**Product brief: six-axis welding and handling robot arm**

**Who needs it, and why**
- Fabrication shops that weld steel frames and load their own fixtures. They run the robots themselves and pay for every repair.
- It stands on the floor in a fenced cell, for two shifts a day. The control cabinet is a separate project.

**Work**
- 20 kg at the tool flange, with a 20 kg wire feeder on the elbow at the same time.
- Load moments at the last three axes: 43.7, 43.7 and 19.6 N m.
- Reach to the wrist centre: 1,710 mm forward, at least 1,200 mm over backwards to a second bench, and in to 550 mm from the column's axis at shoulder height.
- Turns at least 150° to each side.
- Speed: at least 160°/s on the three main axes, 350°/s on the fourth and fifth, 500°/s on the sixth.
- Repeatability ±0.1 mm.

**Fits to**
- Tool flange ISO 9409-1-50-4-M6.
- Existing floor plates: four M20 anchors on a 320 mm square.
- 200 V three-phase, 5.6 kW for the drives.

**Site**
- 0 to 45 °C, spatter and grinding dust.
- Under 330 kg, to suit the buyers' workshop cranes.

**Repairs**
- After running into its turning limit at full speed, it is repaired on its anchors.
- Motors and cables are changed on the anchors too.
- Main axes are greased without opening covers.

**Business**
- 400 a year.
- Works cost at most €15,000 without the cabinet; €60,000 for tooling.
- We are a machine-building shop. Our boring head ends at 100 mm diameter, and the only mill that takes long pieces places holes to 0.08 mm, against 0.04 mm on the others.

# The design

**What the load asks of the arm**

Twenty kilograms is 196 N. The 43.7 N m allowed at the wrist puts the load's centre 43.7/196 = 0.22 m from the wrist centre. With the flange 115 mm out, that is 108 mm in front of it, enough for a torch with its bracket or a small gripper. The 19.6 N m on the last axis allows 100 mm of offset.

I split the reach into a 185 mm step from the column to the shoulder (J2), a 760 mm lower arm, and a forearm 750 mm long whose axis lies 150 mm above the elbow (J3). From elbow to wrist centre that is √(750² + 150²) = 765 mm, and 185 + 760 + 765 = 1,710 mm. Backwards it gives 760 + 765 − 185 = 1,340 mm. With the elbow folded 80° below square, the wrist comes to 282 mm from the shoulder, or 467 mm from the column's axis.

**A plain chain, with the lower arm on one side**

A parallel linkage would keep the elbow motor low. But at full stretch the forearm's axis is only about 11° off the lower arm's line, close to the linkage's dead centre. I choose a serial arm and let the elbow motor ride on the elbow.

A forked lower arm would straddle the turret and meet it on the way to the rear bench. A single arm beside the shoulder swings 155° forward and 100° back. It pays in twist, worst when the column accelerates with the arm upright. So between its hubs I make it a closed box, 63 mm deep with 12 mm walls, under the cable channel. I estimate 5 mm of movement at the flange under J1's peak torque; that is to be measured.

**Reducers that are also the bearings**

One arcminute of play at the column is 0.5 mm at 1,710 mm. Ordinary planetary gearheads have several, and would need a separate bearing at each joint. I buy cycloidal reducers for J1 to J3 and strain wave units for J4 to J6, all with their own output bearings.

- J1: 7.2 N m × 121.7, less a fifth, gives 700 N m. Tilting sets this unit's size: I estimate 4,920 N m in the worst folded pose, against 5,400 allowed.
- J2: 10.5 N m × 156.8, less 15%, gives 1,400 N m, but the reducer is rated 1,225. I estimate that both loads at full reach need 1,190.
- J3: 3.8 N m × 141, less 15%, gives 450 N m. The payload takes 196 N × 0.985 m = 193, which leaves 257 for the links and the feeder.
- J4, J5 and J6 give 65, 54 and 25 N m, against 43.7, 43.7 and 19.6.

**No cable past the wrist's bend**

A motor on the wrist body would add 1.45 kg beyond J5 and need a cable that survives 280° of bending. Instead, two equal 300 W motors lie across the forearm. One drives J5 by a toothed belt. The other drives J6 by a belt, a shaft through the hollow trunnion, a pair of mitre gears and a second shaft. Bending J5 turns this train as well, which the controller takes out. Both wrist shafts are the same piece, which helps the cost.

**Iron below, aluminium above**

Die-casting tools for links this large can't be paid back at 400 a year, and welded boxes need many hours and stress relief. Sand castings keep pattern cost low and allow cored hollows, so they get 1.5° of draft, generous blends and 3 mm of stock on machined faces. The base is grey iron, since its mass loads no joint. The turret is ductile iron, as it takes J2's 3,000 N m peak through thin walls. The lower arm, elbow housing, forearm and wrist body are A356, ordered in T6, because J2 has to lift them; the neck between elbow and forearm is turned from 6061.

Our machines shape the joints. Pilots over 100 mm are circle-milled with a finishing pass. The lower arm fits only the long-bed mill, where both its reducer pilots are cut in one set-up. Its pin holes are good to 0.08 mm, so a round dowel beside a close pilot could fight it. I use diamond pins there, which set the angle and leave centring to the pilot. The hub screws are class 12.9 on cast aluminium, so hard steel arcs lie under their heads.

Flat covers, lids and plug panels are laser-cut sheet; the domed covers of the elbow's rear and the forearm are cast. Pinions are hobbed and case-hardened 16MnCr5, and tubes, flange and shafts are turned steel.

**The stop that is meant to bend**

A 42CrMo4 dog under the turret meets the finger of a 20 mm S355 plate at about 172° each way. A rigid stop would pass the blow on to the reducer and the castings. I estimate that a full-speed crash bends the finger by 28°. The plate sits in an open niche in the base, held by two M16, so it is seen and changed with the robot on its anchors. J2 and J3 run onto urethane buffers. J4 to J6 have only the controller's limits.

**Cables**

The harness comes in at the rear plate and rises through the hollow J1 reducer in a fixed tube with a 50 mm bore and acetal lips. Hollow reducers at J2 and J3 would be larger and dearer, so there it runs outside in a 42.5 mm conduit. This is 1,432 mm long and clamped only at its ends, and it slides under the lower arm's cover, so both joints draw on its whole length. At J4 the wrist's cables pass through a second tube. Three harnesses part at latching plugs behind the turret's and the elbow's covers, so a worn section is changed alone.

**Building it and keeping it running**

The J1 reducer is bolted under the turret and both go onto the base, where the carrier is screwed from below. Then come the shoulder drive, the lower arm, the elbow built up on the bench, the neck, forearm and wrist, and then belts, harnesses and covers. Motors come off from outside or from behind one cover. Each holds its axis's brake, so the arm is propped first. J1 to J4 and the mitre gears have outside nipples and outlets; J5's and J6's reducers don't, and are greased when opened. The J1 reducer can't be changed on the anchors.

**Check against the brief**

- Payload, feeder and wrist moments: to be tested. By estimate the drives hold them, with only 3% in hand at J2 and under a tenth in J1's tilting. That is too little for a guess: both moments have to be summed again from weighed pieces, and a larger reducer chosen where one falls short. J1's tilting capacity is for the supplier to confirm.
- Reach: met, at 1,710, 1,340 and 467 mm.
- Turning: met, ±170°.
- Speed: the gearing allows 195, 190, 180, 400, 400 and 600°/s. J2's motor then turns at 4,965 of its 5,000 rpm, so whether it gets there with both loads at full reach is to be tested. Even the 160°/s asked for takes 1,190/(156.8 × 0.85) = 8.9 N m at 4,180 rpm there, or 3.9 kW from a 2.2 kW motor. Its short-time torque curve must allow that, or J2 needs a stronger motor.
- Repeatability: to be tested.
- Flange and anchors: met, with four M6 on a 50 mm circle and four 22 mm holes on a 320 mm square.
- Power: the motors' ratings add up to 5.9 kW, so the controller has to hold the sum to 5.6; to be tested on real cycles.
- Mass: met. My sum of pieces and cables is about 294 kg, and that is the specified figure.
- Temperature: to be tested, once the makers have given the motors' ratings at 45 °C.
- Spatter and dust: spatter is to be tested, dust is not met. The conduit's well in the turret is open at the top; a baffle keeps spatter off the plugs, but the box isn't dust-tight. Before release the plugs have to be sealed off from the well and from the open drain in the box's floor, and the box tested in grinding dust. The model doesn't have these seals yet.
- Crash repair: to be tested; by estimate only the stop plate has to be changed.
- Motor and cable changes: laid out for it; to be tried on the first arm.
- Greasing the main axes: met.
- Two shifts a day: not shown. The life of reducers, bearings, belts and castings is still to be worked out from real duty.
- Cost and tooling: not costed. Pieces, hours and patterns have yet to be priced against €15,000 and €60,000. Sand castings, laser-cut sheet, the shared wrist motor and shaft, and the outside conduit serve it.

The conduit is my main worry. With J2 and J3 both at their forward ends it bends to about 64 mm inner radius, tighter than I'd like for long life, and the cables along J1 and J4 also flex hard. I have to compare these bends with the makers' smallest radii for moving use, and widen the loops where they are too tight. These need a life test before the first delivery.

design.py (build123d, millimetres) builds the pieces and their assembly, and ends with product, the parts list, where each made piece names the folder of its shop programs. Its other words: bodies: what moves as one, the first standing still; joins: how the copies of a body hold; joints: a tree, each at 0 in the pose drawn; couples: gears, screws, belts and cables; order: each copy with the way it comes from, and how far; show: about six seconds of the product at work; stands: false if it is held, hung or bolted down; mounted: what a wall, door or bench holds; yearly: how many are made in a year; spec: the ratings, loads, sizes and flows of such a product; drives: what moves each axis; tools: tool points with their payload; harnesses: wires and cables with their ends, holds and runs, cut to length; tolerances: datums, sizes and fits that matter, by piece. Part 1 of 5:

FILE: design.py
"""Six-axis welding and handling arm: 20 kg payload, 1710 mm reach, 294 kg."""
import math
from bisect import bisect
from collections import defaultdict, namedtuple
from functools import cache
from itertools import accumulate, pairwise

from build123d import *


def grown(circles, by):
    return [(u, v, r + by) for u, v, r in circles]


def oblong(u0, u1, v0, v1, r):
    return [(u0 + r, v0 + r, r), (u1 - r, v0 + r, r), (u1 - r, v1 - r, r), (u0 + r, v1 - r, r)]


def turned(points, at, angle):
    """Points or circles, turned about the origin and then moved."""
    c, s = math.cos(math.radians(angle)), math.sin(math.radians(angle))
    return [(at[0] + u * c - v * s, at[1] + u * s + v * c, *rest) for u, v, *rest in points]


def ring(pcd, angles, at=(0, 0)):
    return [turned([(pcd / 2, 0)], at, a)[0] for a in angles]


def spaced(n, first=0):
    return [first + k * 360 / n for k in range(n)]


def grid(us, vs):
    return [(u, v) for k, u in enumerate(us) for v in (vs if k % 2 == 0 else vs[::-1])]


# ---------------------------------------------------------------- axes and pose
J2_X, J2_Z = 185, 525
ARM_LENGTH = 760
ELBOW_OFFSET = 150
WRIST_X = 750
FLANGE_X = 115
LEAN, RISE, BEND = 37, 32.5, 120  # lower arm back from upright, forearm above level, wrist down from straight

ARM = Pos(J2_X, 0, J2_Z) * Rot(0, -90 - LEAN, 0)  # x toward J3, z toward the arm's back
ELBOW = Pos((ARM * Pos(ARM_LENGTH, 0, 0)).position) * Rot(0, -RISE, 0)  # on J3, x along the forearm
FOREARM = ELBOW * Pos(0, 0, ELBOW_OFFSET)  # x is J4
WRIST = FOREARM * Pos(WRIST_X, 0, 0) * Rot(0, BEND, 0)  # y is J5, x is J6
WORLD = Location()

# ---------------------------------------------------------------- castings
# An outline is a list of circles (u, v, r), counter-clockwise, joined by tangents; a negative r is a hollow curve.
# A row (station, from, to, low, high, fullness) is one section of a lofted body.
DRAFT = 1.5
STOCK = 3
BLEND, SMALL_BLEND = 14, 8

FOOT, FOOT_H, FOOT_R = 384, 28, 34
ANCHOR_PITCH = 320
DRUM_R, DRUM_H, DRUM_WALL = 202, 166, 13
DECK_HUB_LOW, DECK_LOW, DECK_Z = 88, 100, 120  # the deck thickens from its rim to its hub
FLOOR_Z, FLOOR_R = 8, 160  # recess of the floor plate
TAIL_X, TAIL_W, TAIL_LID_Z = -290, 250, 170

DISC_R, DISC_Z, ROOF_Z = 208, 170, 244
SHOULDER_R, SHOULDER_Y, J2_MOTOR_Y = 135, -88, 34
J1_MOTOR_ANGLE, J1_MOTOR_Z = 118, 262
BOX_Y = -209  # side faces of both cable boxes
HATCH_Z = 372
EYE_AT, EYE_Z = (-214, -74), 320
SLING_AT = (165, 637)  # plugged thread for a swivel hoist ring: folded, the robot hangs level from it and the eye bolt
COLUMN = [(180, 2, 196, -108, 108, 4), (215, 6, 190, -100, 104, 4.5), (260, 17, 208, -92, 106, 4.5), (335, 36, 250, -86, 106, 4.5),
          (420, 56, 293, -82, 102, 4.5), (470, 66, 304, -80, 58, 4.5), (520, 80, 296, -76, 16, 4.5)]
COLUMN_ROOM = [(z, x0 + 11, x1 - 12, y0 + 12, y1 - 10, n) for z, x0, x1, y0, y1, n in [(202, *COLUMN[1][1:]), *COLUMN[1:-1]]]
DISC_RECESS, DISC_RIB, DISC_RIBS = (152, 188, 188), 14, (-35, 0, 35, 118, 180, 225)  # from radius, to radius, top; its ribs' width and angles
TURRET_BOX = [(-221, 212, 21), (120, 212, 21), (120, 264, 21), (-30, 327, 21), (-221, 293, 21)]
TURRET_NOSE = [(120, 218, 24), (187, 230, 20), (187, 255, 20), (120, 252, 24)]
WELL_X, WELL_Y, WELL_WALL, WELL_ENDS = -55, -146, 7, [(-32, 330), (123, 266)]  # the conduit swings in a well behind the cover, open between these two cover screws
J2_BUFFER_AT, J2_BUFFER_X = (-171, 243), 204

HUB_Y = -95  # output faces of the J2 and J3 reducers
ARM_PARTING, ARM_INNER, ARM_COVER_Y, ARM_RIM_Y = -124, -100, -220, -138
HUB_LIP_Y = HUB_Y + 4
ARM_OUTLINE = [(0, 0, 114), (418, -1358, -1300), (ARM_LENGTH, 0, 98), (520, -285, 400)]
ARM_SEAT_Y = -119  # under the heads of the hub screws
ARM_DECK, ARM_DECK_Y, ARM_WALL = (84, 150, 630, 702), -163, 12  # the closed box that takes the twist: feet and crests of its ramps from hub to hub
ARM_CORE_HOLES, CORE_HOLE_D, CORE_RIM = [(ARM_LENGTH / 2 + x, 27) for x in (-170, 0, 170)], 34, 10  # each in a rim of that height and width
HAUNCH_Y, HAUNCH_L = -94, 36  # the inner face rises toward both hubs
ARM_LIPS, ARM_LIP_T = (152, 598), 11  # the lips that carry the cover

ELBOW_DRUM_R, ELBOW_WEB_ANGLE, ELBOW_BLEND, ELBOW_BOX_BLEND, ELBOW_WALL = 105, 45, 20, 12, 9
ELBOW_WEB = [(5, -55, 90, -76, 10, 3), (50, -60, 123, -86, 33, 3.3), (95, -40, 138, -87, 37, 3.4), (135, -4, 135, -86, 38, 3.2), (180, 0, 125, -83, 42, 3), (222, 6, 114, -74, 44, 2.8)]
ELBOW_WEB_ROOM = [(35, 20, 99, -72, 16, 3.2), (60, 0, 114, -74, 21, 3.2), (95, 0, 126, -75, 25, 3.3), (135, 10, 122, -74, 26, 3.1), (205, 16, 106, -66, 30, 2.9)]
ELBOW_BOX = [(138, 134, 23), (176, 78, 24), (239, 73, 22), (237, 263, 24), (157, 263, 24)]  # at its cover
ELBOW_ROOF, ELBOW_FLOOR = (-118, 60), (-65, 90)  # from this y on, and with this radius, they curve into the barrel
ELBOW_BARREL = [(99, 56, 274, -94, 94, 2.7), (165, 50, 272, -101, 101, 2.4), (220, 49, 260, -101, 101, 2.1), (290, 54, 246, -96, 96, 2)]
NOSE_R, NOSE_X, ELBOW_REAR_X, J3_MOTOR_Y = 97, 268, 94, 22
REAR_COVER = [(-56, 130, 19), (56, 130, 19), (0, 188, 78)]
FEEDER_Z, FEEDER_SCREWS = 286, grid((168, 222), (-185, -128))

NECK_X, FOREARM_X, COLLAR_R = 272, 322, 90
FORK_GAP, CHEEK_FLOOR, CHEEK_Y, CHEEK_R, CROTCH_R = 47.5, 56, 69, 66, 124
FOREARM_OUTLINE = [(375, -29, 28), (686, -207, -150), (WRIST_X, 0, CHEEK_R), (686, 207, -150), (375, 29, 28)]
COVER_LIP, COVER_H, COVER_WALL = 5, 23, 4
COVER_CROWN = [(408, 0, 38), (680, -238, -200), (WRIST_X, 0, 47), (680, 238, -200)]
WRIST_R, WRIST_Y, SNOUT_R, SNOUT_X = 62, 45.5, 43.5, 88

# ---------------------------------------------------------------- drives
FIT, WIDE_FIT = 0.03, 0.05  # play of a pilot in its H7 bore, up to 200 across and over that, taken off the pilot
COLLAR_FIT = 0.1  # of the forearm's spigot, which leaves room for the round dowel beside it
PRESS = 0.02  # interference of a bearing in aluminium
SHAFT_FIT, SEAT_FIT = 0.005, 0.01  # the wrist shafts' bearings are tight on k5 and slide in H7
LEAD = 0.5  # lead-in chamfers
CORD, THIN_CORD = 2.5, 1.5  # O-rings
SEAT_DEPTH, THIN_DEPTH, THIN_WIDTH = 2, 1.2, 2  # their seats squeeze them by a fifth
WASHER_T = 1
WASHERS = {4: (12, 1), 5: (10, 1), 8: (16, 1.6)}  # hardened, captive on their screws: diameter, thickness
HUB_PLATE_T, J2_PLATE_W, J3_PLATE_W = 4, 24, 21  # hard steel arcs that spread the hub screws' preload over the aluminium
DOWEL, SMALL_DOWEL, DOWEL_SUNK, SMALL_DOWEL_SUNK = (8, 20), (4, 10), 11, 5
DIAMOND_PRESS, DIAMOND_PLAY, DIAMOND_W = 0.02, 0.02, 0.68  # the diamond pins' shanks are p6; their heads are f7, and relieved to this share of their diameter
PIN_POSITION, LONG_BED_POSITION = 0.04, 0.08  # of the reamed holes for the pins that stand beside a pilot

Servo = namedtuple("Servo", "frame corner pilot pilot_h pcd bolt flange_t shaft shaft_l key stator_l brake_l encoder_d encoder_l")
J1_SERVO = Servo(130, 165, 110, 5, 145, 8, 12, 22, 35, 6, 100, 38, 92, 36)
J2_SERVO = J1_SERVO._replace(stator_l=124)
J3_SERVO = J1_SERVO._replace(stator_l=76, brake_l=34, encoder_l=34)
J4_SERVO = Servo(60, 80, 50, 3, 70, 4, 6, 14, 30, 5, 82, 30, 54, 22)
WRIST_SERVO = J4_SERVO._replace(shaft=11, key=4, stator_l=65, brake_l=25)

Cycloid = namedtuple("Cycloid", "carrier length body flange flange_from flange_to case_pcd case_bolt case_angles hub_pcd hub_bolt hub_angles bore dowel face_ring ball fit", defaults=[10, FIT])
# J2's peak torque tilts the J1 unit with 3650 N m at full reach, and with 4920 in the worst pose, folded; its bearings are rated for 5400.
J1_RV = Cycloid(210, 78, 244, 296, 30, 50, 270, 10, spaced(16, 11.25), 170, 12, spaced(12, 15), 66, (-85, 0), 140, 15, WIDE_FIT)
J2_RV = Cycloid(164, 61, 182, 221, 22, 42, 202, 10, spaced(16), 142, 12, [g + k * 20 for g in spaced(3, 60) for k in range(-2, 3)], 30, (71, 0), 118)
J3_RV = Cycloid(124, 49, 152, 184, 20, 36, 168, 8, spaced(12, 15), 92, 10, [g + k * 26 for g in spaced(3, 60) for k in range(-1, 2)], 30, (46, 0), 70)
CYCLOID_PINS, J1_RV_RATIO = 40, 36.75
J1_MODULE, J1_PINION, J1_GEAR = 2, 29, 96
MODULE = 1
J2_PINION, J2_CRANK, J3_PINION, J3_CRANK, J4_PINION, J4_GEAR = 19, 74, 18, 63, 46, 69
BACKLASH = 0.06  # of the module, off each wheel's tooth
J1_MOTOR_AT = ring(J1_MODULE * (J1_PINION + J1_GEAR), [J1_MOTOR_ANGLE])[0]
J1_GEAR_Z, J1_BEARING_Z, J1_SPRING_Z = 202, 222, 234  # a wave washer lies between the upper bearing and the floor of its seat
WAVE_WASHER = (90, 99.5, 0.6, 2.2)  # bore, outside, sheet, height as drawn in its seat
WASHER_WAVES, WASHER_FREE = 6, 3.5  # its waves, and its height before it is fitted
PINION_HUB, PINION_BORE_L, PINION_KEY_L, PINION_GAP = 35, 28, 24, 7  # the gap is from the motor's flange to the hub
PINION_HUB_L, PINION_L, PINION_FACE = 35, 61, 14
J1_PINION_L, J1_PINION_FACE, J1_PINION_SINK, PINION_SINK_D = 54, 18, 7, 11
J4_PINION_L, J4_PINION_FACE, J4_PINION_HUB, J4_GEAR_WEB, J4_GEAR_L = 24, 12, 28, 11, 14

J4_SEAT_X, J4_WALL_X, J4_CHAMBER_X, J4_INPUT_X = 247, 175, 187, 207.5
J4_MOTOR_Z = ELBOW_OFFSET + MODULE * (J4_PINION + J4_GEAR) / 2
J4_INPUT_D, J4_INPUT_PCD, J4_BORE = 54, 45, 36
Wave = namedtuple("Wave", "ratio pitch_d body back flange flange_from flange_to case_pcd case_bolt case_angles output face hub_pcd hub_bolt hub_angles neck dowel_angle")
J4_WAVE = Wave(50, 81, 115, -32.5, 147, 0, 11, 132, 5, spaced(12), 97, NECK_X - J4_SEAT_X, 72, 5, spaced(12), 44, 15)
J5_WAVE = Wave(80, 63, 86, -6, 107, -6, 0, 97, 4, spaced(8, 22.5), 66, 31, 48, 5, [way * (45 + 27 * k) for way in (1, -1) for k in range(5)], 17, 180)
J6_WAVE = Wave(50, 51, 70, -23, 90, 0, 11, 79, 4, spaced(8, 22.5), 60, 15, 50, 4, spaced(8, 22.5), 20, 180)
OUTPUT_THREAD = 12
J5_RING, J6_RING_Z, TOOL_RING = 58, -12, 20  # O-rings on the J5 output, in the J6 pilot and under the tool flange
J6_HUB_END, J6_ACCESS = 84.2, 14  # the wave generator's hub stands proud of its shaft; its end screw goes in through the output

BELT_PITCH, BELT_W, PULLEY_TEETH, J5_BELT, J6_BELT = 5, 9, 20, 500, 650
J5_MOTOR_X, J6_MOTOR_X = (WRIST_X - (belt - BELT_PITCH * PULLEY_TEETH) / 2 for belt in (J5_BELT, J6_BELT))
PULLEY_HUB, PULLEY_FACE = 7, 10.5
MITRE_MODULE, MITRE_TEETH, MITRE_FACE = 1.5, 20, 6
# Stations along both wrist shafts, from the wrist centre.
SHAFT_NOSE, MITRE_BACK, INNER_BEARING, OUTER_BEARING, SHAFT_STEP, SHAFT_END = 11, 26, 29, 54, 64.5, 84
SHAFT_D, SHAFT_END_D, SHAFT_COLLAR = 12, 10, 16
SHAFT_KEYS, KEY_W, KEY_L, KEY_DEPTH = (18.5, 70.5), 3, 10, 1.8  # DIN 6885
SHIM_T = 0.5  # behind each mitre gear; chosen from 0.1 to 1.2 to set the mesh
BEARING_6001, BEARING_6810, BEARING_6816 = (12, 28, 8), (50, 65, 7), (80, 100, 10)
J1_SEAL, PINION_SEAL, J4_SEAL, J5_SEAL, SHAFT_SEAL = (60, 80, 8), (35, 52, 7), (30, 47, 7), (55, 72, 8), (12, 24, 7)
TRUNNION_PILOT, TRUNNION_FLANGE, TRUNNION_PCD = 74, 96, 86  # the J5 seal and bearing go in through the pilot
J5_SHOULDER_D, J5_FLOAT = 53, 0.5  # the trunnion's shoulder stands this far behind the J5 bearing, and keeps it in its seat
CARTRIDGE_D, CARTRIDGE_FLANGE, CARTRIDGE_X, CARTRIDGE_PCD = 42, 68, 52, 56
FLANGE_T = 6  # of trunnion and cartridge
J1_TUBE_Z, J1_TUBE_TOP, J1_TUBE_PILOT, J1_TUBE_PCD = 97, 248, 62, 76
J4_TUBE_END, J4_TUBE_PCD = 170, 42
TUBE_FLANGE_T, J1_TUBE_BORE, J4_TUBE_BORE = 4, 50, 24
BUSH_PRESS, J1_BUSH_L, J4_BUSH_L = 0.1, 16, 12  # of the acetal bushes in the tubes' mouths
BEAD_H, BEAD_L, BEAD_GROOVE, BEAD_PLAY = 0.3, 5, 0.5, 0.2  # a bead at each bush's nose snaps into a groove in the tube, and holds when the acetal shrinks in the cold
NECK_WEB_X, NECK_BORE, NECK_SPIGOT, NECK_RING, COLLAR_PCD, COLLAR_T = 286, 120, 130, 56, 156, 14
# Grease goes in at one end of each main reducer and out at the other, by ports on the outside: at J1 from the base to the turret, at J4 from the elbow to the neck.
J1_INLET, J4_OUTLET = (40, 53, 106), (22, -9.3, 7)  # where the way from the port meets the one from the reducer's face
TOOL_D, TOOL_PCD, TOOL_RECESS = 63, 50, 31.5  # ISO 9409-1-50-4-M6

# ---------------------------------------------------------------- covers and cable ways
SHEET, PLATE, MOTOR_PLATE_T = 2, 5, 4
GASKET, GASKET_SET, FOAM, FOAM_SET = 1, 0.8, 2, 1.4  # free and squeezed: rubber under stiff covers, foam under sheet
PLATE_X = TAIL_X - GASKET_SET  # the connector plate's inner face
CONDUIT_D, CONDUIT_ROOT = 42.5, 38.5  # annular corrugated robot conduit of nominal size 36, over its crests and in its valleys
CLAMP_W, CLAMP_T, CLAMP_H, CLAMP_PITCH, CLAMP_SINK, CLAMP_PLAY = 68, 20, 25, 54, 7, 0.1
CLAMP_SQUEEZE, CLAMP_RIB, CLAMP_FLARE = 1, 2, 1.5  # a clamp squeezes the crests, locks in a valley with its rib, and has flared mouths
# Conduit clamps: (x, z), the seat's y, and the angle from +x of the way that the conduit leaves toward its joint.
# The conduit is clamped at its two ends only and slides in the lower arm, so that each joint draws on its whole length.
TURRET_CLAMP = ((-167, 241), BOX_Y + 2 * CLAMP_H, 0)
ELBOW_CLAMP = ((163, 112), BOX_Y + 2 * CLAMP_H, 204)
# Screws of the P-clips
BASE_CLIP, TURRET_CLIP = (-160, -53, 83), (-100, -17, 287)
ELBOW_CLIP, WRIST_CLIP, FOREARM_CLIP = (200, -86, 190), (196, -80, 163), (396, 8, -13.5)
CLIP_BAR_L, CLIP_BAR_T, CLIP_BAR_H, CLIP_BAR_Z, CLIP_BAR_PITCH = 140, 10, 25, 76, 13  # carries the base's clip on the connector plate
SOCKETS, SOCKET_Z = {"Power": (-76, 103), "Signal": (76, 83)}, 94  # y and screw pitch of heavy-duty housings 16B and 10B
BOARD_AT, BOARD_W, BOARD_H, BOARD_T, STANDOFF_H = (6, 94), 76, 72, 1.6, 8
GLAND_D = 32  # split glands, whose thread lets the motors' plugs pass
MOTOR_CABLE_D, ENCODER_CABLE_D = {2.5: 8.8, 1.5: 7.6, 0.75: 6.5, 0.34: 5.5}, 4.6  # screened torsion cables, by their phases' mm2
TURRET_LEADS = {"m1": (6, -5, MOTOR_CABLE_D[1.5]), "e1": (6, 5, ENCODER_CABLE_D), "m2": (-6, -5, MOTOR_CABLE_D[2.5]), "e2": (-6, 5, ENCODER_CABLE_D)}  # the glands' holes
ELBOW_LEADS = {"m3": (0, 5, MOTOR_CABLE_D[0.75]), "e3": (0, -5, ENCODER_CABLE_D)}
# Plug panels: (x, z), the y of their bosses, angle, half sizes, screws, and each plug pair's family, pins in a row and place
Panel = namedtuple("Panel", "at y angle half screws plugs")
TURRET_PANEL = Panel((-174, 246), -74, 0, (47, 34), [(-34, -20), (38, 24)],
                     {"power 3-4": ("Mini-Fit", 8, (-20, 22)), "power 5-6": ("Mini-Fit", 7, (-22, 0)), "encoders": ("Micro-Fit", 12, (-2, -22)), "user": ("Micro-Fit", 4, (12, 0))})
ELBOW_PANEL = Panel((168, 203), -152, -7.5, (22, 43), ring(70, (90, 270)), {"wrist power": ("Mini-Fit", 7, (0, -12)), "wrist signal": ("Micro-Fit", 6, (0, 12))})
PANEL_CUTOUTS = {"Mini-Fit": (4.2, 6.6, 11.8), "Micro-Fit": (3, 4.2, 7.5)}  # for the housings with snap-in ears: pitch, length over the pins' pitches, height
PANEL_BOSS = 18
LID_X = -250

# ---------------------------------------------------------------- stops and zero marks
# J1: a dog under the turret meets the finger of a soft steel plate, screwed into an open niche in the base's far side.
# From full speed, reach and load (1130 J) the finger bends by 28 degrees under 42 kN. That is seen from outside, and the plate is renewed by its two screws.
STOP_Y, STOP_T, STOP_W, STOP_FOOT, STOP_FINGER = 156, 20, 104, (34, 86), (32, 24)  # its back, thickness, width, the foot's edges, the finger at root and tip
STOP_SCREWS, NICHE_W = ring(72, (0, 180), (0, 60)), 124
DOG_AT, DOG_L, DOG_W, DOG_H, DOG_SUNK, DOG_SEAT = (0, -167), 30, 20, 50, 30, 7
ARM_BUFFER, ELBOW_BUFFER = (42, 20, 8, 16), (30, 30, 8, 16)  # diameter, height, stud and stud length
# At a joint's zero (lower arm upright, forearm level, wrist straight) a gauge key slides into a slot in each of its links. J6 is gauged from the tool's dowel hole.
GAUGE_W, GAUGE_DEPTH = 6, 6
J1_MARK, J2_MARK, J3_MARK, J4_MARK, J5_MARK = 10, 40, 10, 180, -40

# ================================================================ sketches and bodies that the pieces share
UP = (Align.CENTER, Align.CENTER, Align.MIN)
DOWN = (Align.CENTER, Align.CENTER, Align.MAX)


def arcs(circles):
    """For each circle of an outline: where its arc starts, its middle, and where it ends."""
    normals = []
    for (u, v, r), (u2, v2, r2) in zip(circles, circles[1:] + circles[:1]):
        normals.append(math.atan2(v2 - v, u2 - u) - math.acos((r - r2) / math.hypot(u2 - u, v2 - v)))
    out = []
    for (u, v, r), a, b in zip(circles, normals[-1:] + normals, normals):
        turn = (b - a) % math.tau if r > 0 else -((a - b) % math.tau)
        out.append([(u + r * math.cos(t), v + r * math.sin(t)) for t in (a, a + turn / 2, b)])
    return out


def outline(circles, plane=Plane.XY):
    corners = arcs(circles)
    with BuildSketch() as sketch:
        with BuildLine():
            for arc, following in zip(corners, corners[1:] + corners[:1]):
                ThreePointArc(*arc)
                Line(arc[2], following[0])
        make_face()
    return plane * sketch.face()


def profile(points, plane=Plane.XZ):
    """A closed polyline; a third number rounds that corner."""
    with BuildSketch() as sketch:
        with BuildLine():
            Polyline(*[p[:2] for p in points], close=True)
        make_face()
        for u, v, r in (p for p in points if len(p) == 3):
            fillet(sketch.vertices().sort_by_distance((u, v, 0))[0], r)
    return plane * sketch.face()


def drafted(circles, plane, height, edge=0, angle=DRAFT):
    """An outline drawn out of its plane with draft; the far edge is rounded."""
    base = outline(circles, plane)
    way = plane.z_dir * math.copysign(1, height)
    with BuildPart() as block:
        extrude(base, amount=abs(height), dir=way)
        draft([f for f in block.faces() if abs(f.normal_at().dot(way)) < 0.5], Plane(plane.origin, z_dir=way), angle)
        if edge:
            fillet(block.faces().sort_by(Axis(plane.origin, way))[-1].edges(), edge)
    return block.part


def at_y(y):
    """The plane of (x, z) outlines at that y; its normal is -y."""
    return Plane.XZ.offset(-y)


def pillow(circles, near, far, edges, parting=0, angle=DRAFT):
    """An (x, z) outline, widest at the parting, that runs from y = near to y = far."""
    halves = [drafted(circles, at_y(parting), parting - y, edge, angle) for y, edge in zip((near, far), edges)]
    with BuildPart() as both:
        add(halves)
    return both.part


def section(x, y0, y1, z0, z1, n):
    """A full oval across X, widest at z = 0, whose halves lean in by the draft."""
    y, half, edges = (y0 + y1) / 2, (y1 - y0) / 2, []
    turns = [k * math.pi / 400 for k in range(401)]
    rise = [abs(math.sin(t)) ** (2 / n) if 0 < k < 400 else 0 for k, t in enumerate(turns)]
    for high in (z1, z0):
        lean = math.tan(math.radians(DRAFT)) * abs(high)
        fine = [Vector(x, y + (half - lean * r) * math.copysign(abs(math.cos(t)) ** (2 / n), math.cos(t)), high * r) for t, r in zip(turns, rise)]
        run = [0, *accumulate((b - a).length for a, b in zip(fine, fine[1:]))]
        spots = [(bisect(run, s := run[-1] * k / 12) - 1, s) for k in range(1, 12)]
        points = [fine[0], *(fine[i] + (fine[i + 1] - fine[i]) * ((s - run[i]) / (run[i + 1] - run[i])) for i, s in spots), fine[-1]]
        ways = [Vector(0, -lean, way * high).normalized() * (run[-1] / 12) for way in (1, -1)]
        edges.append(Edge.make_spline(points, ways, parameters=list(range(13)), scale=False))
    return Wire(edges)


def even(rows, count=14):
    """Rows at even steps, on curves that pass through the given ones without overshooting."""
    steps = [b[0] - a[0] for a, b in zip(rows, rows[1:])]
    rates = [[(v - u) / h for u, v in zip(a, b)] for a, b, h in zip(rows, rows[1:], steps)]
    slopes = [rates[0], *([2 * p * q / (p + q) if p * q > 0 else 0 for p, q in zip(a, b)] for a, b in zip(rates, rates[1:])), rates[-1]]
    out = []
    for i in range(count):
        s, k = i * sum(steps) / (count - 1), 0
        while k < len(steps) - 1 and s > steps[k]:
            s, k = s - steps[k], k + 1
        t, h = s / steps[k], steps[k]
        out.append([(1 + 2 * t) * (1 - t) ** 2 * a + t * (1 - t) ** 2 * h * p + t * t * (3 - 2 * t) * b + t * t * (t - 1) * h * q
                    for a, b, p, q in zip(rows[k], rows[k + 1], slopes[k], slopes[k + 1])])
    return out


def lofted(rows, plane):
    faces = [plane * Face(section(*row)) for row in even(rows)]
    with BuildPart() as body:
        loft(faces)
    return body.part


def spun(points, seam=0):
    """An (r, z) profile revolved about z."""
    with BuildPart() as body:
        revolve(Rot(0, 0, seam) * profile(points), Axis.Z)
    return body.part


def annulus(bore, outside, start, end):
    return spun([(bore / 2, start), (outside / 2, start), (outside / 2, end), (bore / 2, end)])


def blended(one, other, radius):
    """Two bodies run together, with a fillet where they meet."""
    with BuildPart() as both:
        add([one, other])
        fillet(new_edges(one, other, combined=both.part), radius)
    return both.part


UPRIGHT = Plane((0, 0, 0), x_dir=(0, 0, 1), z_dir=(0, 1, 0))  # rows along z, across x, high in y
SLANTED = UPRIGHT.rotated((0, ELBOW_WEB_ANGLE, 0))


def inset(circles, by, r):
    """A convex outline moved inward, with new corners of radius r."""
    out = []
    for (u, v, size), (start, _, end) in zip(circles, arcs(circles)):
        a, b = [((p[0] - u) / size, (p[1] - v) / size) for p in (start, end)]
        k = (size - by - r) / (1 + a[0] * b[0] + a[1] * b[1])
        out.append((u + k * (a[0] + b[0]), v + k * (a[1] + b[1]), r))
    return out


def spot(side, at, level):
    """A point from its level along a side's axis and its two other coordinates, in the order x, y, z."""
    point = list(at)
    point.insert("XYZ".index(side[1]), level)
    return Vector(*point)


def outward(side):
    return spot(side, (0, 0), int(side[0] + "1"))


def seat(side, at, level, turn=0):
    """A place on a side of a piece: z points out of the piece, x along the first of the two other axes."""
    return Location(Plane(spot(side, at, level), x_dir=spot(side, turned([(1, 0)], (0, 0), turn)[0], 0), z_dir=outward(side)))


def prism(axis, circles, start, end, edge=0):
    """An outline drawn along an axis, with both ends' edges rounded."""
    plane = {"X": Plane.YZ.offset(start), "Y": at_y(start), "Z": Plane.XY.offset(start)}[axis]
    with BuildPart() as block:
        extrude(outline(circles, plane), amount=abs(end - start), dir=spot("+" + axis, (0, 0), math.copysign(1, end - start)))
        if edge:
            ends = block.faces().sort_by(Axis((0, 0, 0), outward("+" + axis)))
            fillet(ends[0].edges() + ends[-1].edges(), edge)
    return block.part


def post(side, at, d, start, end):
    with BuildPart() as body:
        with Locations(seat(side, at, start)):
            Cylinder(d / 2, abs(end - start), align=UP)
    return body.part


# ================================================================ machined features, which the programs read too
# side: where the tool comes from. top, floor: levels along that axis.
Pocket = namedtuple("Pocket", "side circles top floor")
Bore = namedtuple("Bore", "side at d top floor lead", defaults=[None])  # one with a lead, even of 0, is a fit
Drilled = namedtuple("Drilled", "side points d top depth")
Reamed = namedtuple("Reamed", "side points d top depth")
Tapped = namedtuple("Tapped", "side points d top depth pitch", defaults=[0])
Spotfaced = namedtuple("Spotfaced", "side points d top floor")
PITCH = {3: 0.5, 4: 0.7, 5: 0.8, 6: 1, 8: 1.25, 10: 1.5, 12: 1.75, 16: 2}
CLEAR = {3: 3.4, 4: 4.5, 5: 5.5, 6: 6.6, 8: 9, 10: 11, 12: 13.5, 16: 17, 20: 22}
RUNOUT = 2.5  # pitches drilled past a thread


def tap_drill(cut):
    return round(cut.d - (cut.pitch or PITCH[cut.d]) + 0.01, 1)


def machine(cuts):
    """Takes the features off the part that is being built."""
    for cut in cuts.values():
        if isinstance(cut, Pocket):
            add(prism(cut.side[1], cut.circles, cut.floor, cut.top), mode=Mode.SUBTRACT)
        elif isinstance(cut, Bore):
            r, depth = cut.d / 2, abs(cut.top - cut.floor)
            mouth = [(r, -cut.lead), (r + cut.lead, 0)] if cut.lead else [(r, 0)]
            with Locations(seat(cut.side, cut.at, cut.top)):
                add(spun([(0, 0), (0, -depth), (r, -depth), *mouth]), mode=Mode.SUBTRACT)
        else:
            r, depth = cut.d / 2, abs(cut.top - cut.floor) if isinstance(cut, Spotfaced) else cut.depth
            end = [(0, -depth)]
            if isinstance(cut, Tapped):
                core, low = tap_drill(cut) / 2, -depth - RUNOUT * (cut.pitch or PITCH[cut.d])
                end = [(0, low), (core, low), (core, -depth)]
            with Locations([seat(cut.side, p, cut.top) for p in cut.points]):
                add(spun([(0, 0), *end, (r, -depth), (r, 0)]), mode=Mode.SUBTRACT)


def clamp_holes(clamp):
    at, y, angle = clamp
    return Tapped("-Y", turned([(0, -CLAMP_PITCH / 2), (0, CLAMP_PITCH / 2)], at, angle), 6, y, 14)


def clamp_notch(clamp, ahead):
    at, y, angle = clamp
    return Pocket("-Y", turned(oblong(-22, ahead, -CLAMP_W / 2 - CLAMP_PLAY, CLAMP_W / 2 + CLAMP_PLAY, 11), at, angle), BOX_Y - STOCK - 1, y)


def panel_holes(panel):
    return Tapped("-Y", turned(panel.screws, panel.at, panel.angle), 5, panel.y, 10)


def gauge_slot(side, at, angle, inner, outer, top, depth=GAUGE_DEPTH):
    return Pocket(side, turned([(inner + GAUGE_W / 2, 0, GAUGE_W / 2), (outer, 0, GAUGE_W / 2)], at, angle), top, top - int(side[0] + "1") * depth)


def motor_holes(side, servo, at, level, depth):
    return Tapped(side, ring(servo.pcd, spaced(4, 45), at), servo.bolt, level, depth)


def sealed_pilot(name, side, at, d, top, floor, lead=0.3):
    """A pilot bore with the seat of a thin O-ring at its mouth."""
    step = top - int(side[0] + "1") * THIN_DEPTH
    return {f"{name} O-ring seat": Bore(side, at, d + 2 * THIN_WIDTH, top, step), f"{name} pilot": Bore(side, at, d, step, floor, lead)}


def carrier_ring_seat(side, at, rv, level):
    return Bore(side, at, rv.face_ring + 2 * CORD, level, level - SEAT_DEPTH)


def grease_port(name, side, points, skin, level, depth, seat_d=16):
    """Seat and M6 thread for a nipple or a plug, and the way on into the chamber."""
    return {f"{name} seat": Spotfaced(side, points, seat_d, skin, level), name: Tapped(side, points, 6, level, 9), f"{name} way": Drilled(side, points, 5, level, depth)}


def cycloid_seat(name, rv, servo, at, motor_y, chamber):
    """The stepped bore that takes a reducer from -y and its motor from +y."""
    seat_y, pilot_y, wall_y, recess_y = HUB_Y + rv.flange_to, HUB_Y + rv.length + 1, motor_y - 26, motor_y - servo.pilot_h - 1
    return {f"{name} counterbore": Bore("-Y", at, rv.flange + 2, SHOULDER_Y, seat_y),
            f"{name} reducer pilot": Bore("-Y", at, rv.body, seat_y, pilot_y, 1),
            f"{name} gear chamber": Bore("-Y", at, chamber, pilot_y, wall_y),
            f"{name} case screws": Tapped("-Y", ring(rv.case_pcd, rv.case_angles, at), rv.case_bolt, seat_y, 18),
            f"{name} motor pilot": Bore("+Y", at, servo.pilot, motor_y, recess_y, LEAD),
            f"{name} seal seat": Bore("+Y", at, PINION_SEAL[1], recess_y, recess_y - 10, LEAD),
            f"{name} pinion way": Bore("+Y", at, PINION_HUB + 7, recess_y - 10, wall_y - 1),
            f"{name} motor screws": motor_holes("+Y", servo, at, motor_y, 16)}


# ================================================================ the castings' outer bodies, with their machining stock
@cache
def base_skin():
    parting = Plane.XY.offset(FOOT_H)
    tail = drafted(oblong(TAIL_X - STOCK - 2.5, -100, -TAIL_W / 2 - 4, TAIL_W / 2 + 4, 14), parting.offset(-2), DRUM_H - 4 - FOOT_H, 8)
    foot = drafted(oblong(-FOOT / 2, FOOT / 2, -FOOT / 2, FOOT / 2, FOOT_R), parting, -FOOT_H - STOCK - 1)
    pad = drafted(oblong(TAIL_X - 1.5, -DISC_R - 3, -104, 104, 8), Plane.XY.offset(DRUM_H - 22), TAIL_LID_Z + STOCK - DRUM_H + 22)
    drum = spun([(0, FOOT_H - 2), (DRUM_R, FOOT_H - 2), (DRUM_R - 3.5, DRUM_H + STOCK), (0, DRUM_H + STOCK)])
    with BuildPart() as skin:
        add(blended(drum, tail, SMALL_BLEND))
        revolve(profile([(0, -STOCK - 1), (DRUM_R - 1, -STOCK - 1), (DRUM_R, FOOT_H - 2), (0, FOOT_H - 2)]), Axis.Z)
        add([foot, pad])
    return skin.part


@cache
def turret_skin():
    disc = spun([(0, DISC_Z - STOCK), (DISC_R, DISC_Z - STOCK), (DISC_R, 196, 9), (176, 202, 30), (138, ROOF_Z - 4, 25), (0, ROOF_Z + 8)], seam=180)
    shoulder = pillow([(J2_X, J2_Z, SHOULDER_R), (J2_X - 20, J2_Z + 138, 18)], SHOULDER_Y - STOCK, J2_MOTOR_Y + STOCK, (10, 22))
    box = pillow(TURRET_BOX, BOX_Y - STOCK, 39, (8, 12))
    hatch = pillow(oblong(-166, 90, 270, HATCH_Z + STOCK + 3, 9), -94, 43, (5, 5))
    motor_pad = pillow(oblong(J1_MOTOR_AT[0] - 71, J1_MOTOR_AT[0] + 71, 178, J1_MOTOR_Z + STOCK + 5, 14), -10, 180, (0, 6))
    with BuildPart() as skin:
        add(blended(blended(lofted(COLUMN, UPRIGHT), shoulder, BLEND), disc, BLEND))
        add([blended(box, hatch, SMALL_BLEND), motor_pad])
        add(pillow(oblong(100, 166, 177, 219, 18), -10, 172, (0, 12)))  # lug on the rim
        add(pillow(TURRET_NOSE, J2_BUFFER_AT[0] - 32, J2_BUFFER_AT[0] + 32, (15, 15), J2_BUFFER_AT[0]))  # carries the J2 buffer
        add(pillow(oblong(EYE_AT[0] - 22, EYE_AT[0] + 22, 290, EYE_Z + STOCK + 2, 8), EYE_AT[1] - 21, 10, (4, 4)))
    return skin.part


@cache
def arm_skin():
    body = pillow(ARM_OUTLINE, ARM_COVER_Y - 10, HUB_LIP_Y, (0, 0), ARM_PARTING)
    top, low, high = ARM_COVER_Y - STOCK, ARM_OUTLINE[0][2], ARM_LENGTH - ARM_OUTLINE[2][2]
    ramps = profile([(-150, HAUNCH_Y), (-150, ARM_RIM_Y), (22, ARM_RIM_Y, 190), (146, top, 70), (608, top, 34), (676, ARM_RIM_Y, 100), (900, ARM_RIM_Y), (900, HAUNCH_Y),
                     (high, HAUNCH_Y, 100), (high - HAUNCH_L, ARM_INNER, 200), (low + HAUNCH_L, ARM_INNER, 200), (low, HAUNCH_Y, 100)], Plane.XY)
    with BuildPart() as skin:
        add(body)
        extrude(ramps, amount=150, both=True, mode=Mode.INTERSECT)
        for start, end, r in ((top, ARM_RIM_Y, 10), (ARM_INNER, HAUNCH_Y, 16)):
            fillet([e for e in skin.edges() if start - 0.1 < e.bounding_box().min.Y and e.bounding_box().max.Y < end + 0.1 and (e.geom_type != GeomType.LINE or abs(e.tangent_at(0).Z) < 0.99)], r)
        for x, _, r in (ARM_OUTLINE[0], ARM_OUTLINE[2]):
            hub = profile([(x, ARM_PARTING + 2), (x + r - 2, ARM_PARTING + 2), (x + r - 3, HUB_LIP_Y + STOCK), (x, HUB_LIP_Y + STOCK)], Plane.XY)
            revolve(hub, Axis((x, 0, 0), (0, 1, 0)))
    return skin.part


def elbow_box(start, end, wall=0):
    """The cable box from one y to another, with a rounded rim; with a wall, the room in it."""
    faces, (rear, *low, front, peak) = [], ELBOW_BOX
    for k in range(8):
        y = start + k * (end - start) / 7
        fall, rise = (max(y + wall / 2 - first, 0) ** 2 / (2 * r) for first, r in (ELBOW_ROOF, ELBOW_FLOOR))
        back = fall * (peak[0] - rear[0]) / (peak[1] - rear[1])
        corners = [rear, *turned(low, (0, rise), 0), *turned([front], (0, -fall), 0), *turned([peak], (-back, -fall), 0)]
        faces.append(outline(grown(corners, (y - BOX_Y) * math.tan(math.radians(DRAFT)) - wall), at_y(y)))
    with BuildPart() as box:
        loft(faces)
        fillet(box.faces().sort_by(Axis.Y)[0].edges(), 5 if wall else SMALL_BLEND)
    return box.part


@cache
def elbow_skin():
    """The J3 drum, the web that rises from it, the J4 barrel and the cable box, all run together."""
    near, far = SHOULDER_Y - 3 * BLEND, J3_MOTOR_Y + STOCK
    drum = seat("+Y", O, 0) * spun([(0, near), (ELBOW_DRUM_R - 3.5, near), (ELBOW_DRUM_R, 5, 16), (ELBOW_DRUM_R - 18, far, 12), (0, far)], 180)
    body = blended(lofted(ELBOW_BARREL, Plane.XZ), lofted(ELBOW_WEB, SLANTED), ELBOW_BLEND)
    with BuildPart() as skin:
        add(blended(blended(body, elbow_box(BOX_Y - STOCK, -23), ELBOW_BOX_BLEND), drum, ELBOW_BLEND))
        add([post("-Y", O, 2 * (ELBOW_DRUM_R + ELBOW_BLEND), SHOULDER_Y - STOCK, near - 1), post("+X", J4_AT, 3 * NOSE_R, NOSE_X + STOCK, FOREARM_X)], mode=Mode.SUBTRACT)
        extrude(outline(REAR_COVER, Plane.YZ.offset(ELBOW_REAR_X - STOCK)), amount=12)
    return skin.part


@cache
def forearm_skin():
    beam = pillow(grown(FOREARM_OUTLINE, 2.5), -CHEEK_Y - STOCK, CHEEK_Y + STOCK, (6, 6))
    with BuildPart() as collar:
        revolve(profile([(FOREARM_X - STOCK - 4, 0), (FOREARM_X - STOCK, COLLAR_R), (FOREARM_X + 16, COLLAR_R, 5), (FOREARM_X + 30, 72, 30), (FOREARM_X + 75, 50), (FOREARM_X + 75, 0)]), Axis.X)
    return blended(beam, collar.part, BLEND)


@cache
def forearm_cover_skin():
    lip = drafted(FOREARM_OUTLINE, Plane.XY.offset(-2), COVER_LIP + 2, 2, 3)
    crown = drafted(COVER_CROWN, Plane.XY.offset(COVER_LIP), COVER_H - COVER_LIP, 12, 14)
    with BuildPart() as skin:
        add([lip, crown])
        fillet(skin.faces().filter_by(Plane.XY).sort_by(Axis.Z)[1].inner_wires()[0].edges(), 4)
    return skin.part


@cache
def wrist_skin():
    side = WRIST_Y + 2
    with BuildPart() as barrel:
        revolve(profile([(0, -side), (1.5 - WRIST_R, -side, 6), (-WRIST_R, 0), (1.5 - WRIST_R, side, 6), (0, side)], Plane.XY), Axis.Y)
    with BuildPart() as snout:
        revolve(profile([(20, 0), (20, 38), (58, 38, 20), (74, SNOUT_R, 20), (SNOUT_X + 2, SNOUT_R), (SNOUT_X + 4, 0)]), Axis.X)
    return blended(barrel.part, snout.part, 3)


# ================================================================ castings
O = (0, 0)
J2_AT, J3_AT, J4_AT, J5_AT = (J2_X, J2_Z), (ARM_LENGTH, 0), (0, ELBOW_OFFSET), (WRIST_X, 0)
ANCHORS = grid(*[(-ANCHOR_PITCH / 2, ANCHOR_PITCH / 2)] * 2)
TAIL_WINDOW, LID_WINDOW = oblong(-98, 98, 49, 139, 10), oblong(LID_X - 21, LID_X + 21, -84, 84, 8)
CELLAR_MOUTH, FRAME_EARTH_AT, FRAME_EARTH_X = 145, (0, 109), -199

BASE_CUTS = {
    "sole": Pocket("-Z", oblong(-215, 215, -215, 215, 20), -4, 0),
    "floor recess": Bore("-Z", O, 2 * FLOOR_R, 0, FLOOR_Z),
    "deck underside": Bore("-Z", O, J1_RV.hub_pcd + 30, J1_TUBE_Z - 6, J1_TUBE_Z),
    **sealed_pilot("tube", "-Z", O, J1_TUBE_PILOT, J1_TUBE_Z, DECK_Z + 1),
    "floor screws": Tapped("-Z", ring(2 * FLOOR_R - 15, spaced(6)), 5, FLOOR_Z, 10),
    "tube screws": Tapped("-Z", ring(J1_TUBE_PCD, spaced(4, 45)), 5, J1_TUBE_Z, 10),
    "carrier holes": Drilled("-Z", ring(J1_RV.hub_pcd, J1_RV.hub_angles), CLEAR[12], J1_TUBE_Z, 25),
    "locating holes": Drilled("-Z", grid((-116, 116), (-178, 178)), 8, 0, FOOT_H + 1),
    "anchor holes": Drilled("-Z", ANCHORS, CLEAR[20], 0, FOOT_H + 1),
    "rim": Bore("+Z", O, 2 * DRUM_R + 2, DRUM_H + 4, DRUM_H),
    "lid face": Pocket("+Z", oblong(-310, -204, -120, 120, 5), TAIL_LID_Z + 4, TAIL_LID_Z),
    "deck pad": Bore("+Z", O, J1_RV.carrier + 38, DECK_Z + 9, DECK_Z + 5),
    "carrier pilot": Bore("+Z", O, J1_RV.carrier, DECK_Z + 5, DECK_Z, LEAD),
    "carrier O-ring seat": carrier_ring_seat("+Z", O, J1_RV, DECK_Z),
    "carrier dowel": Reamed("+Z", [J1_RV.dowel], 8, DECK_Z, 12),
    "grease riser": Drilled("+Z", [J1_INLET[:2]], 6, DECK_Z, DECK_Z - J1_INLET[2]),
    "J1 zero": gauge_slot("+Z", O, J1_MARK, DRUM_R - 10, DRUM_R, DRUM_H),
    "anchor seats": Spotfaced("+Z", ANCHORS, 38, FOOT_H + 2, FOOT_H - 2),
    "lid screws": Tapped("+Z", grid((LID_X - 26, LID_X + 26), (-94, 94)), 5, TAIL_LID_Z, 10),
    "stop seat": Pocket("+Y", oblong(-STOP_W / 2 - 3, STOP_W / 2 + 3, STOP_FOOT[0] - 2, DECK_Z + 10, 11), STOP_Y + 9, STOP_Y),
    "stop screws": Tapped("+Y", STOP_SCREWS, 16, STOP_Y, 29),
    "J1 nipple": Tapped("+Y", [J1_INLET[::2]], 10, STOP_Y, 8, 1),
    "J1 nipple way": Drilled("+Y", [J1_INLET[::2]], 9, STOP_Y, STOP_Y - J1_INLET[1] + 3),
    "rear face": Pocket("-X", oblong(-150, 150, 10, 190, 5), TAIL_X - 6, TAIL_X),
    "plate screws": Tapped("-X", grid((-108, -36, 36, 108), (41, 147)), 5, TAIL_X, 12),
    "earth seat": Spotfaced("-X", [FRAME_EARTH_AT], 16, FRAME_EARTH_X - 6, FRAME_EARTH_X),
    "earth screw": Tapped("-X", [FRAME_EARTH_AT], 5, FRAME_EARTH_X, 8)}


@cache
def base_well():
    """The open well round the J1 reducer, which drains through the niche of the stop."""
    r, hub, pad, top = DRUM_R - DRUM_WALL - 4, J1_RV.carrier / 2 + 9, DECK_Z + 5 + STOCK, DRUM_H + 12
    with BuildPart() as well:
        add(spun([(0, pad), (hub, pad), (hub + 6, DECK_Z - 4, 5), (r, DECK_Z - 4, 6), (r + 2, top), (0, top)]))
        add(drafted(oblong(-NICHE_W / 2, NICHE_W / 2, STOP_Y + 1.5, DRUM_R + 40, 10), Plane.XY.offset(top), FOOT_H - top, 4))
    return well.part


@cache
def base_room():
    """The cable cellar under the deck, and the connector box behind it."""
    r, hub, pad = DRUM_R - DRUM_WALL, J1_RV.hub_pcd / 2 + 13, J1_TUBE_Z - STOCK
    with BuildPart() as room:
        add(spun([(0, -8), (CELLAR_MOUTH - 1, -8), (CELLAR_MOUTH, 24), (r, 24, 6), (r - 2, DECK_LOW, 12), (hub + 8, DECK_HUB_LOW, 4), (hub, pad), (0, pad)]))
        add(prism("Z", oblong(TAIL_X + 16, -120, -113, 113, 12), 40, DECK_HUB_LOW + 6, 6))
        with BuildPart():
            add(prism("Z", oblong(TAIL_X + 16, -150, -113, 113, 12), 60, 148, 6))
            Cylinder(DRUM_R - 1, 400, mode=Mode.SUBTRACT)
        add([prism("X", TAIL_WINDOW, TAIL_X - 12, TAIL_X + 24), prism("Z", LID_WINDOW, 130, TAIL_LID_Z + 8)])
        add([prism("Z", oblong(-NICHE_W / 2 - DRUM_WALL, NICHE_W / 2 + DRUM_WALL, CELLAR_MOUTH + 1, DRUM_R + 40, 14), FLOOR_Z, DECK_Z),
             prism("Y", oblong(-NICHE_W / 2, NICHE_W / 2, STOP_FOOT[0] + 2, DECK_Z, 22), STOP_Y - 38, DRUM_R, 6)], mode=Mode.SUBTRACT)
    return room.part


def make_base():
    with BuildPart() as base:
        add(base_skin())
        add([base_well(), base_room()], mode=Mode.SUBTRACT)
        machine(BASE_CUTS)
    return base.part


TURRET_WINDOW, HATCH_WINDOW = inset(TURRET_BOX, 27, 10), oblong(-144, -14, -68, 18, 10)
TURRET_WELL = [(-40, 250, 10), (103, 240, 10), (*WELL_ENDS[1], -10), (150, 288, 10), (150, 356, 10), (-42, 356, 10), (-48, 336, -6), (-40, 316, 10)]
TURRET_GLAND, TURRET_GLAND_Y = (116, 305), 103
J1_PAD = oblong(J1_MOTOR_AT[0] - 84, J1_MOTOR_AT[0] + 68, J1_MOTOR_AT[1] - 66, J1_MOTOR_AT[1] + 82, 11)

TURRET_CUTS = {
    "underside": Bore("-Z", O, 2 * DISC_R + 4, DISC_Z - 6, DISC_Z),
    "rim tooling holes": Drilled("-Z", ring(2 * DISC_R - 28, (68, 78, 148, 158)), CLEAR[6], DISC_Z, 34),
    "J1 reducer pilot": Bore("-Z", O, J1_RV.body, DISC_Z, J1_BEARING_Z, 1),
    "J1 bearing seat": Bore("-Z", O, BEARING_6816[1], J1_BEARING_Z, J1_SPRING_Z, LEAD),
    "J1 seal seat": Bore("-Z", O, J1_SEAL[1], J1_SPRING_Z, J1_SPRING_Z + 8.5, LEAD),
    "J1 tube way": Bore("-Z", O, 64, J1_SPRING_Z + 8.5, J1_TUBE_TOP + 4),
    "J1 case screws": Tapped("-Z", ring(J1_RV.case_pcd, J1_RV.case_angles), 10, DISC_Z, 18),
    "dog slot": Pocket("-Z", [(*p, DOG_W / 2 + 0.1) for p in ring(DOG_L, (90, 270), DOG_AT)], DISC_Z, DISC_Z + DOG_SUNK),
    "dog screw": Tapped("-Z", [DOG_AT], 6, DISC_Z + DOG_SUNK, 16),
    "box drains": Drilled("-Z", [(-195, -150), (110, -183)], 5, 194, 13),
    "J1 zero": gauge_slot("-Z", O, J1_MARK, DRUM_R - 10, DISC_R + 1, DISC_Z),
    "J1 motor pad": Pocket("+Z", J1_PAD, J1_MOTOR_Z + 10, J1_MOTOR_Z),
    **sealed_pilot("J1 motor", "+Z", J1_MOTOR_AT, J1_SERVO.pilot, J1_MOTOR_Z, J1_MOTOR_Z - 6, 0),  # led in by the chamfer of the motor alone
    "J1 pinion chamber": Bore("+Z", J1_MOTOR_AT, 68, J1_MOTOR_Z - 6, J1_GEAR_Z - 4),

    "J1 motor screws": motor_holes("+Z", J1_SERVO, J1_MOTOR_AT, J1_MOTOR_Z, 16),
    "hatch face": Pocket("+Z", oblong(-190, 10, -118, 66, 22), HATCH_Z + 7, HATCH_Z),
    "hatch screws": Tapped("+Z", grid((-153, -79, -5), (-78, 28)), 5, HATCH_Z, 10),
    "eye seat": Spotfaced("+Z", [EYE_AT], 34, EYE_Z + 6, EYE_Z),
    "eye thread": Tapped("+Z", [EYE_AT], 12, EYE_Z, 24),
    "clip pad": Bore("+Z", (TURRET_CLIP[0], TURRET_CLIP[1] + 8), 46, TURRET_CLIP[2] + 4, TURRET_CLIP[2]),
    "clip screw": Tapped("+Z", [TURRET_CLIP[:2]], 5, TURRET_CLIP[2], 10),
    "box face": Pocket("-Y", grown(TURRET_BOX, 5), BOX_Y - 4, BOX_Y),
    "cover screws": Tapped("-Y", [(-224, 209), (-224, 296), *WELL_ENDS], 6, BOX_Y, 15),
    "sill screws": Tapped("-Y", [(-48, 208), (122, 208)], 8, BOX_Y, 13),
    "panel screws": panel_holes(TURRET_PANEL),
    "clamp notch": clamp_notch(TURRET_CLAMP, 22),
    "clamp screws": clamp_holes(TURRET_CLAMP),
    "hose bracket screws": Tapped("-Y", [(128, 364), (119, 344)], 6, -86, 8),
    "shoulder face": Bore("-Y", J2_AT, 320, SHOULDER_Y - 4, SHOULDER_Y),
    "J2 zero": gauge_slot("-Y", J2_AT, J2_MARK, SHOULDER_R - 28, SHOULDER_R, SHOULDER_Y),
    "J2 motor recess": Bore("+Y", J2_AT, 172, 100, J2_MOTOR_Y),
    **cycloid_seat("J2", J2_RV, J2_SERVO, J2_AT, J2_MOTOR_Y, 174),
    "wall tooling holes": Tapped("+Y", [(-210, 243), (-210, 280), (-140, 293), (-82, 303)], 8, 43, 17),  # plugged after machining
    "gland seat": Spotfaced("+Y", [TURRET_GLAND], GLAND_D + 12, TURRET_GLAND_Y + 6, TURRET_GLAND_Y),
    "gland thread": Tapped("+Y", [TURRET_GLAND], GLAND_D, TURRET_GLAND_Y, 16, 1.5),
    "sling seat": Spotfaced("+Y", [SLING_AT], 34, J2_MOTOR_Y + STOCK + 1, J2_MOTOR_Y),
    "sling thread": Tapped("+Y", [SLING_AT], 12, J2_MOTOR_Y, 24),
    **grease_port("J1 plug", "+Y", [(J1_MOTOR_AT[0], 230)], 182, 178, 38),
    "buffer seat": Spotfaced("+X", [J2_BUFFER_AT], 44, J2_BUFFER_X + 5, J2_BUFFER_X),
    "buffer screw": Tapped("+X", [J2_BUFFER_AT], 8, J2_BUFFER_X, 19),
    **grease_port("J2 plug", "+X", [(-12, J2_Z)], J2_X + SHOULDER_R + 1, J2_X + SHOULDER_R - 7, 47)}


def clamp_boss(clamp, ahead):
    """The seat of a clamp, with a cheek at each side up to the cover's face."""
    at, y, angle = clamp
    half = CLAMP_W / 2
    return prism("Y", turned(oblong(-13, ahead, -half - 8, half + 8, 6), at, angle), BOX_Y - 14, y + 20, 3)


def clamp_mouth(clamp, ahead):
    at, y, angle = clamp
    half = CLAMP_W / 2 - STOCK
    return prism("Y", turned(oblong(-25, ahead, -half, half, 6), at, angle), BOX_Y - 20, y - STOCK)


def panel_ribs(panel, foot):
    """A rib under each screw, which runs that way to the wall."""
    r = PANEL_BOSS / 2
    return [prism("Y", turned([(0, 0, r), (*foot, r)], p, 0), panel.y, panel.y + 16, 2) for p in panel_holes(panel).points]


def turret_well():
    """The well's mouth in the roof of the cable box; a lug stays for the rear screw."""
    with BuildPart() as mouth:
        add(prism("Y", TURRET_WELL, BOX_Y - 8, WELL_Y))
        add(prism("Y", turned([(-30, 0, 10), (0, 0, 10)], WELL_ENDS[0], 10), BOX_Y - 12, BOX_Y + 12, 3), mode=Mode.SUBTRACT)
    return mouth.part


def disc_recess():
    """Ribbed pockets under the disc."""
    inner, outer, top = DISC_RECESS
    with BuildPart() as recess:
        add(spun([(inner, DISC_Z - 8), (outer, DISC_Z - 8), (outer - 1, top, 6), (inner + 1, top, 6)]))
        with Locations([Rot(0, 0, angle) * Pos(inner, 0, DISC_Z) for angle in DISC_RIBS]):
            Box(DISC_R / 2, DISC_RIB, DISC_R / 2, mode=Mode.SUBTRACT)
        with Locations((*DOG_AT, DISC_Z)):
            Box(4 * DOG_W, DISC_R / 2, DISC_R / 2, mode=Mode.SUBTRACT)
    return recess.part


@cache
def turret_room():
    """Cable box, hatch and hollow column, all one room."""
    (at, seat_y, angle), ring_r, hub_r, roof = TURRET_CLAMP, J1_RV.body / 2 + 18, BEARING_6816[1] / 2 + 10, J1_BEARING_Z + 15
    with BuildPart() as room:
        add(prism("Y", inset(TURRET_BOX, 14, 10), BOX_Y + 20, 29, 6))
        add(prism("Z", oblong(20, 200, -100, 100, 14), 180, 380), mode=Mode.SUBTRACT)
        add([prism("Z", oblong(-155, 70, -72, 33, 14), roof - 10, HATCH_Z - 15, 6), lofted(COLUMN_ROOM, UPRIGHT)])
        add([spun([(0, 180), (ring_r + 6, 180), (ring_r, roof, 16), (hub_r + 12, roof), (hub_r, ROOF_Z + 2), (0, ROOF_Z + 2)], 90),
             seat("+Y", J2_AT, 0) * spun([(0, -100), (122, -100), (122, -26, 8), (99, -20, 8), (99, 110), (0, 110)], -90)], mode=Mode.SUBTRACT)
        add([prism("Y", TURRET_WINDOW, BOX_Y - 8, BOX_Y + 30), prism("Z", HATCH_WINDOW, HATCH_Z - 30, HATCH_Z + 12), turret_well(),
             prism("X", turned(oblong(-17, 19, -26, 12, 9), J2_BUFFER_AT, 0), 110, J2_BUFFER_X - 28, 6)])
        add([prism("Y", turned(oblong(-13, 13, -CLAMP_W, CLAMP_W / 2 - 1, 6), at, angle), seat_y - STOCK, seat_y + 20, 2), *panel_ribs(TURRET_PANEL, (20, -70)),
             prism("Z", oblong(WELL_X, 140, WELL_Y, WELL_Y + WELL_WALL, 3), 190, HATCH_Z), post("+Y", WELL_ENDS[1], 20, BOX_Y, WELL_Y),
             prism("Z", oblong(EYE_AT[0] - 30, EYE_AT[0] + 14, EYE_AT[1] - 14, EYE_AT[1] + 14, 12), EYE_Z - 34, EYE_Z, 4),
             post("+Z", TURRET_CUTS["clip pad"].at, 36, 190, TURRET_CLIP[2] + STOCK), prism("Z", oblong(-22, 22, BOX_Y + 12, -100, 12), 190, DISC_Z + DOG_SUNK + 22, 5),
             post("+Y", TURRET_GLAND, GLAND_D + 16, TURRET_GLAND_Y - 12, TURRET_GLAND_Y)], mode=Mode.SUBTRACT)
    return room.part


def make_turret():
    with BuildPart() as turret:
        add(turret_skin())
        add([turret_room(), disc_recess()], mode=Mode.SUBTRACT)
        machine(TURRET_CUTS)
    return turret.part


ARM_CHANNEL = [(0, 0, 87), (270, -418, -400), (570, -318, -300), (ARM_LENGTH, 0, 66), (600, -25, 100)]
ARM_WAY = [(55, 81, 20), (220, 2, 20), (285, -219, -200), (420, 56, 100), (418, -1358, -1313), (660, -45, 20), (660, 72, 20), (520, -285, 386)]  # where the conduit swings
ARM_COVER = [(166, -44, 8), (418, -1358, -1309), (586, -46, 8), (586, 98, 8), (166, 98, 8)]
J3_BUFFER_AT, J3_BUFFER_Z = (556, -158), -61.5
BACK_BUFFERS = {"J2": ((ARM_LENGTH / 2, -152), 112, ARM_BUFFER), "J3": ((650, -138), 102, ELBOW_BUFFER)}  # they meet the two cable boxes

ARM_CUTS = {
    "cover face": Pocket("-Y", oblong(100, 650, -130, 130, 5), ARM_COVER_Y - 4, ARM_COVER_Y),
    "J2 screw seat": Bore("-Y", O, 167, ARM_SEAT_Y - 5, ARM_SEAT_Y),
    "J3 screw seat": Bore("-Y", J3_AT, 114, ARM_SEAT_Y - 5, ARM_SEAT_Y),
    "cover screws": Tapped("-Y", [(170, -42), (170, 94), *grid((386, 580), (94, -38))], 6, ARM_COVER_Y, 14),  # the first stands clear of the widening channel
    "nipples": Tapped("-Y", [(40, -30), J3_AT], 6, ARM_SEAT_Y, 8),
    "grease ways": Drilled("-Y", [(40, -30), J3_AT], 5, ARM_SEAT_Y, 27),
    "J2 hub face": Bore("+Y", O, 232, HUB_LIP_Y + 4, HUB_LIP_Y),
    "J3 hub face": Bore("+Y", J3_AT, 200, HUB_LIP_Y + 4, HUB_LIP_Y),
    "J2 carrier pilot": Bore("+Y", O, J2_RV.carrier, HUB_LIP_Y, HUB_Y, LEAD),
    "J3 carrier pilot": Bore("+Y", J3_AT, J3_RV.carrier, HUB_LIP_Y, HUB_Y, LEAD),
    "J2 O-ring seat": carrier_ring_seat("+Y", O, J2_RV, HUB_Y),
    "J3 O-ring seat": carrier_ring_seat("+Y", J3_AT, J3_RV, HUB_Y),
    "J2 carrier holes": Drilled("+Y", ring(J2_RV.hub_pcd, J2_RV.hub_angles), CLEAR[12], HUB_Y, 28),
    "J3 carrier holes": Drilled("+Y", ring(J3_RV.hub_pcd, J3_RV.hub_angles, J3_AT), CLEAR[10], HUB_Y, 28),
    "carrier dowels": Reamed("+Y", [J2_RV.dowel, (ARM_LENGTH + J3_RV.dowel[0], 0)], 8, HUB_Y, 12),
    "J2 zero": gauge_slot("+Y", O, J2_MARK - 90, 104, 116, HUB_LIP_Y),
    "J3 zero": gauge_slot("+Y", J3_AT, J3_MARK - 90, 88, 100, HUB_LIP_Y),
    **{f"{axis} back seat": Spotfaced("+Z", [at], buffer[0] + 2, z + 6, z) for axis, (at, z, buffer) in BACK_BUFFERS.items()},
    **{f"{axis} back screw": Tapped("+Z", [at], buffer[2], z, 19) for axis, (at, z, buffer) in BACK_BUFFERS.items()},
    "buffer seat": Spotfaced("-Z", [J3_BUFFER_AT], 44, J3_BUFFER_Z - 8, J3_BUFFER_Z),
    "buffer screw": Tapped("-Z", [J3_BUFFER_AT], 8, J3_BUFFER_Z, 19)}


def arm_cell():
    """The inside of the closed box, with its rimmed core holes."""
    under, r, (start, rise, fall, end) = ARM_DECK_Y + ARM_WALL, CORE_HOLE_D / 2, ARM_DECK
    low, high = ARM_INNER - ARM_WALL - 8, under + 20
    with BuildPart() as cell:
        add(prism("Z", [(start + 36, low, 8), (rise + 8, high, 20), (fall - 8, high, 20), (end - 40, low, 8)], -130, 130))
        add(prism("Y", grown(ARM_OUTLINE, -ARM_WALL - 1), ARM_DECK_Y, ARM_INNER), mode=Mode.INTERSECT)
        fillet([e for f in cell.faces() if abs(f.normal_at().Z) < 0.5 for e in f.edges() if abs(e.tangent_at(0.5).Z) < 0.9], 6)
        add([post("+Z", at, 28, z - 28, z + 10) for at, z, _ in BACK_BUFFERS.values()], mode=Mode.SUBTRACT)
        with Locations([seat("+Y", p, under) for p in ARM_CORE_HOLES]):
            add(spun([(0, -1), (r + 2.5 * CORE_RIM, -1), (r + CORE_RIM, CORE_RIM, 5), (0, CORE_RIM)]), mode=Mode.SUBTRACT)
            add(spun([(0, -ARM_WALL - 1), (r + 4, -ARM_WALL - 1), (r, 3 - ARM_WALL, 5), (r, CORE_RIM - 3, 5), (r + 4, CORE_RIM + 1), (0, CORE_RIM + 1)]))
    return cell.part
